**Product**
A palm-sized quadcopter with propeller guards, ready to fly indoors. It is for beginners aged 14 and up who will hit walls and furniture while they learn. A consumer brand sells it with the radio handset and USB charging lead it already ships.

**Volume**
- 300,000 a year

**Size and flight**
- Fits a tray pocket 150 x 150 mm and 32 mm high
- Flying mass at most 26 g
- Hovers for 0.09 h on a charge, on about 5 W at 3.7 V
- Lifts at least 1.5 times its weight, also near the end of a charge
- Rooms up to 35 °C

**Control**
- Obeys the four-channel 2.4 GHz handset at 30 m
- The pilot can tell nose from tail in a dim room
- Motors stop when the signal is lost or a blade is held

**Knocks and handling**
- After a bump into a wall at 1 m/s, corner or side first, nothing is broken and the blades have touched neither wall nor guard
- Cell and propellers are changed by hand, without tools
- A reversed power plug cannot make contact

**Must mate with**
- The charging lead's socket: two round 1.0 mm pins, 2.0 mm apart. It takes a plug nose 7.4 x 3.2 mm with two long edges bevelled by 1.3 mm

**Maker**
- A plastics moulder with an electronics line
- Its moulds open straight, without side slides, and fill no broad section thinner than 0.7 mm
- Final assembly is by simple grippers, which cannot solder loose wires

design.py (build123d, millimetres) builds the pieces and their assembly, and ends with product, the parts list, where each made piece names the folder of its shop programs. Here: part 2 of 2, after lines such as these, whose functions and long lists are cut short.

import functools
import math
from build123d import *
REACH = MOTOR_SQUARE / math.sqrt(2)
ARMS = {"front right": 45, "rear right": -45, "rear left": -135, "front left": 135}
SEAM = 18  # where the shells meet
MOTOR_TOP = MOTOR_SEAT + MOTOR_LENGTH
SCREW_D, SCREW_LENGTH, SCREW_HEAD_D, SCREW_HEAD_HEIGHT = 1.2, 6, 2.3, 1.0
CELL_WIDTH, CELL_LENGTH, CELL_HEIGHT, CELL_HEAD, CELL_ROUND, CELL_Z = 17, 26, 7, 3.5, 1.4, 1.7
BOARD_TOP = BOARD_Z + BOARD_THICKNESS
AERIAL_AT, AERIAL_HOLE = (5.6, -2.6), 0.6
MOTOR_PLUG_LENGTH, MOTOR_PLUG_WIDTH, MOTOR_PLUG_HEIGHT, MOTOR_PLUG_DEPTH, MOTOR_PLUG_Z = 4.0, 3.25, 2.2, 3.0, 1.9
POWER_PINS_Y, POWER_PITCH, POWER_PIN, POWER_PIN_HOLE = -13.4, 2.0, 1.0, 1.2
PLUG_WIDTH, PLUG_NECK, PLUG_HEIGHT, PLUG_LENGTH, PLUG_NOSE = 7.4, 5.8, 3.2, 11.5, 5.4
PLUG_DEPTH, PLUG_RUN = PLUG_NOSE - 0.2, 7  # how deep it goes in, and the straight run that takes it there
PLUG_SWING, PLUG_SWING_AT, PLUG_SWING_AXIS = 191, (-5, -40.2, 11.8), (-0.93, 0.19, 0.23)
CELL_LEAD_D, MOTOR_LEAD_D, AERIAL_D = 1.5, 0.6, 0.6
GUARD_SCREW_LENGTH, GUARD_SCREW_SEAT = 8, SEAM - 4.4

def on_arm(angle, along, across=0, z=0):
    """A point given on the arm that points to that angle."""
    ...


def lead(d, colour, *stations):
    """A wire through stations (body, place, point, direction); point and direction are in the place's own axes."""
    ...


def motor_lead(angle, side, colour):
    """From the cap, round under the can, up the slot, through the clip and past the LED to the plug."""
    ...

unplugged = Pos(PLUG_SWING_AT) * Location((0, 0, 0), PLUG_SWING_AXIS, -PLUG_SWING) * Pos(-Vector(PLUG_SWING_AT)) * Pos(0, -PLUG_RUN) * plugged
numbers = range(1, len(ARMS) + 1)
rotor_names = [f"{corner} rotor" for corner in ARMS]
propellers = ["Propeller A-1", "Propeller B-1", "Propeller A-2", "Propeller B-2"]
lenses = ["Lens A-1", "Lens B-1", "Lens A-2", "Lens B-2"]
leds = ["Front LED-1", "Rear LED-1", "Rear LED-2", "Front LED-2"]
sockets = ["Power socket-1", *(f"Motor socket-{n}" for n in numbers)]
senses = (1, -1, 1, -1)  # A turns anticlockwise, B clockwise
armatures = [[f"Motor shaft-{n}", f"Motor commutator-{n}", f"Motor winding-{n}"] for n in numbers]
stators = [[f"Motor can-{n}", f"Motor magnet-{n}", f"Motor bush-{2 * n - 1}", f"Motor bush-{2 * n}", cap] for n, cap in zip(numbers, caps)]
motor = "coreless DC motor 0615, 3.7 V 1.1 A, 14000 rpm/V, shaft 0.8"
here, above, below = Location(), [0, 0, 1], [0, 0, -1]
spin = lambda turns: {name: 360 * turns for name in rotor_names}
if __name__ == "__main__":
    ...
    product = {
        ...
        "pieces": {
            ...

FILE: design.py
            "Motor cap A": {"bought": motor, "material": "PA6", "finish": "white plastic", "grams": 0.04},
            "Motor cap B": {"bought": motor, "material": "PA6", "finish": "white plastic", "grams": 0.04},
            "Motor shaft": {"bought": motor, "material": "stainless steel 420", "finish": "stainless steel", "grams": 0.07},
            "Motor commutator": {"bought": motor, "material": "PA6", "finish": "grey plastic", "grams": 0.02},
            "Motor winding": {"bought": motor, "material": "copper", "finish": "copper", "grams": 0.2},
            "Motor socket": {"bought": "connector socket, 2 pins 1.25 mm right angle, 2 A", "material": "PA6", "finish": "#f2ecdc plastic", "grams": 0.05},
            "Motor plug": {"bought": "connector plug, 2 pins 1.25 mm keyed, 2 A", "material": "PA6", "finish": "#f2ecdc plastic", "grams": 0.03},
            "Power socket": {"bought": "connector socket, 2 pins 2.0 mm right angle, solid 1.0 mm pins, 9 A", "material": "PA6", "finish": "#f2ecdc plastic", "grams": 0.2},
            "Cell plug": {"bought": "connector plug, 2 pins 2.0 mm keyed, for 1.0 mm pins, 9 A", "material": "PA6", "finish": "#f2ecdc plastic", "grams": 0.25},
            "Cell": {"bought": "LiPo pouch cell 3.7 V 150 mAh 30C with protection, 60C burst, leads to a keyed plug", "material": "aluminium foil pouch", "finish": "aluminium", "grams": 4.3},
            "Front LED": {"bought": "LED 0603 blue 5 mA", "material": "epoxy", "finish": "blue plastic", "grams": 0.002},
            "Rear LED": {"bought": "LED 0603 red 5 mA", "material": "epoxy", "finish": "red plastic", "grams": 0.002},
            "Screw": {"bought": f"TAPPING {SCREW_D}x{SCREW_LENGTH}"},
            "Guard screw": {"bought": f"TAPPING {SCREW_D}x{GUARD_SCREW_LENGTH}"},
        },
        "bodies": {"frame": ["Lower shell-1"], **{name: [*armature, propeller] for name, armature, propeller in zip(rotor_names, armatures, propellers)},
                   "cell": ["Cell-1"], "plug": ["Cell plug-1"]},
        "joins": [
            *([f"Motor can-{n}", shell, "press"] for n in numbers for shell in ("Lower shell-1", "Upper shell-1")),
            *(["Upper shell-1", lens, "stake"] for lens in lenses),
            *([propeller, f"Motor shaft-{n}", "press"] for n, propeller in zip(numbers, propellers)),
            *([f"Motor plug-{n}", f"Motor socket-{n}", "press"] for n in numbers),  # held by its sprung contacts, and pulled by hand
            *([part, "Control board-1", "solder"] for part in sockets + leds),
            ["Foam pad-1", "Lower shell-1", "glue"],  # self-adhesive
        ],
        "joints": [
            *({"name": name, "type": "hinge", "on": "frame", "moves": name, "at": list(on_arm(angle, REACH, 0, MOTOR_TOP)), "axis": [0, 0, sense]}
              for name, angle, sense in zip(rotor_names, ARMS.values(), senses)),
            {"name": "cell", "type": "slide", "on": "frame", "moves": "cell", "at": [0, 0, CELL_Z], "axis": [0, -1, 0], "range": [0, CELL_LENGTH + 10],
             "comes_out": True, "holds_by": ["Foam pad-1", "Cell-1"]},
            {"name": "plug", "type": "turn-slide", "on": "cell", "moves": "plug", "at": PLUG_SWING_AT, "axis": [0, 1, 0], "about": PLUG_SWING_AXIS,
             "range": {"turn": [0, PLUG_SWING], "slide": [0, PLUG_RUN]}, "slack": True, "holds_by": "hand"},
        ],
        "stops": [{"joint": "cell", "at": 0, "between": ["Cell-1", "Lower shell-1"]}],
        # direct drive; the ratings are the motor's own. Its propeller holds it to about 18,000 rpm and 10 g of thrust; hover is at 13,500
        "drives": [{"joint": name, "by": [f"Motor can-{n}", f"Motor shaft-{n}"], "rated": 0.0005, "peak": 0.0012, "speed": 22000 * 6, "brake": False}
                   for n, name in zip(numbers, rotor_names)],
        "balances": True,
        # Rails
        #   VBAT, 3.7 V (3.2 to 4.2), 1.4 A in hover, 4.4 A at most in the mean (30C): cell, its protection strip, red and black lead (0.3 mm2), plug, socket J1.
        #     Four motors at rest on a full cell draw pulses of 7.7 A, within the plug's 9 A and the cell's 60C burst
        #   +3V0, 30 mA: regulator U4 from VBAT, for controller U1, inertial sensor U2 and radio U3
        # Loads and inputs
        #   motors front right, rear right, rear left, front left, 1.1 A each at full throttle, 1.9 A blocked on a full cell: MOSFETs Q1 to Q4 (5.7 A) with
        #     diodes D1 to D4, sockets J2 to J5 (2 A), a pair of leads each (white and black on A, red and blue on B); no brakes, no encoders
        #   motor current: shunt R13 (10 milliohm) to U1, which staggers the four pulses and reads each motor in its turn. It shortens the pulses
        #     to hold a motor to 1.1 A, and shuts all four gates when one has drawn its blocked current for 0.3 s (25 K in the winding)
        #   LEDs D5 to D8: from VBAT, switched by U1; sensor U2: I2C on the board; radio U3: serial bus, wire aerial AE1
        #   cell voltage: divider to U1
        # Stop: no button. Zero throttle, a lost signal or a blocked rotor shuts the gates, pull-downs keep them shut, and the plug isolates the cell
        "cables": [
            *(motor_lead(angle, side, colour) for angle, sense in zip(ARMS.values(), senses)
              for side, colour in zip((1, -1), ("white", "black") if sense > 0 else ("red", "blue"))),
            lead(CELL_LEAD_D, "#b01c20", ("cell", here, (6.5, -CELL_LENGTH / 2, 6.6), (0, -1, 0)), ("cell", here, (8.0, -20.8, 6.6), (0, -1, 0)),
                 ("cell", here, (3.4, -26.2, 6.4), (-1, -0.75, 0)), ("cell", here, (-2.5, -33.4, 5.6), (-0.45, -1, -0.1)),
                 ("plug", unplugged, (-POWER_PITCH / 2, -PLUG_LENGTH, 0), (0, 1, 0))),
            lead(CELL_LEAD_D, "black", ("cell", here, (4.6, -CELL_LENGTH / 2, 5.2), (0, -1, 0)), ("cell", here, (6.3, -20.2, 5.2), (0, -1, 0)),
                 ("cell", here, (1.9, -25.6, 4.8), (-1, -0.85, -0.1)), ("cell", here, (-3.3, -33.0, 3.6), (-0.2, -1, -0.1)),
                 ("plug", unplugged, (POWER_PITCH / 2, -PLUG_LENGTH, 0), (0, 1, 0))),
            # the aerial, a quarter wave of wire curled under the canopy, soldered at one end and open at the other
            lead(AERIAL_D, "grey", ("frame", here, (*AERIAL_AT, BOARD_TOP), above), ("frame", here, (*AERIAL_AT, SEAM), above),
                 ("frame", here, (6.2, 1.6, SEAM + 3.4), (-0.2, 1, 0)), ("frame", here, (0, 7, SEAM + 3.4), (-1, 0, 0)), ("frame", here, (-6, -2, SEAM + 3.4), (0, -1, 0))),
        ],
        "order": [
            {"put": ["Lower shell-1"]},
            {"put": ["Foam pad-1"], "from": below, "travel": 15},
            *({"put": stator + armature, "from": above, "travel": 20} for stator, armature in zip(stators, armatures)),
            {"group": "board", "steps": [
                {"put": ["Control board-1"]},
                {"put": leds, "from": above, "travel": 5},
                {"put": sockets, "from": above, "travel": 6}]},
            {"put": ["@board"], "from": above, "travel": 15},
            *({"put": [f"Motor plug-{n}"], "path": [list(on_arm(angle, MOTOR_PLUG_DEPTH + 0.5)), [0, 0, 10]]} for n, angle in zip(numbers, ARMS.values())),
            {"group": "cover", "steps": [
                {"put": ["Upper shell-1"]},
                {"put": lenses, "from": below, "travel": 10}]},
            {"put": ["@cover"], "from": above, "travel": 15},
            {"put": ["Screw-1", "Screw-2"], "from": below, "travel": 20},
            {"put": [f"Guard-{n}" for n in numbers], "from": below, "travel": 30},
            {"put": [f"Guard screw-{n}" for n in numbers], "from": below, "travel": 24},
            {"put": propellers, "from": above, "travel": 8},
            {"put": ["Cell-1", "Cell plug-1"], "from": [0, -1, 0], "travel": CELL_LENGTH + 10},
        ],
        "show": [
            {"move": {"plug.turn": PLUG_SWING}, "seconds": 1.0},
            {"move": {"plug.slide": PLUG_RUN}, "seconds": 0.4},
            {"light": True, "seconds": 0.4},
            {"move": spin(1), "seconds": 1.2},
            {"move": spin(9), "seconds": 3, "steady": True},
        ],
        "spec": {"size": [135, 135, 28], "grams": 20, "volts": 3.7, "watts": 5, "run_hours": 0.09},
    }
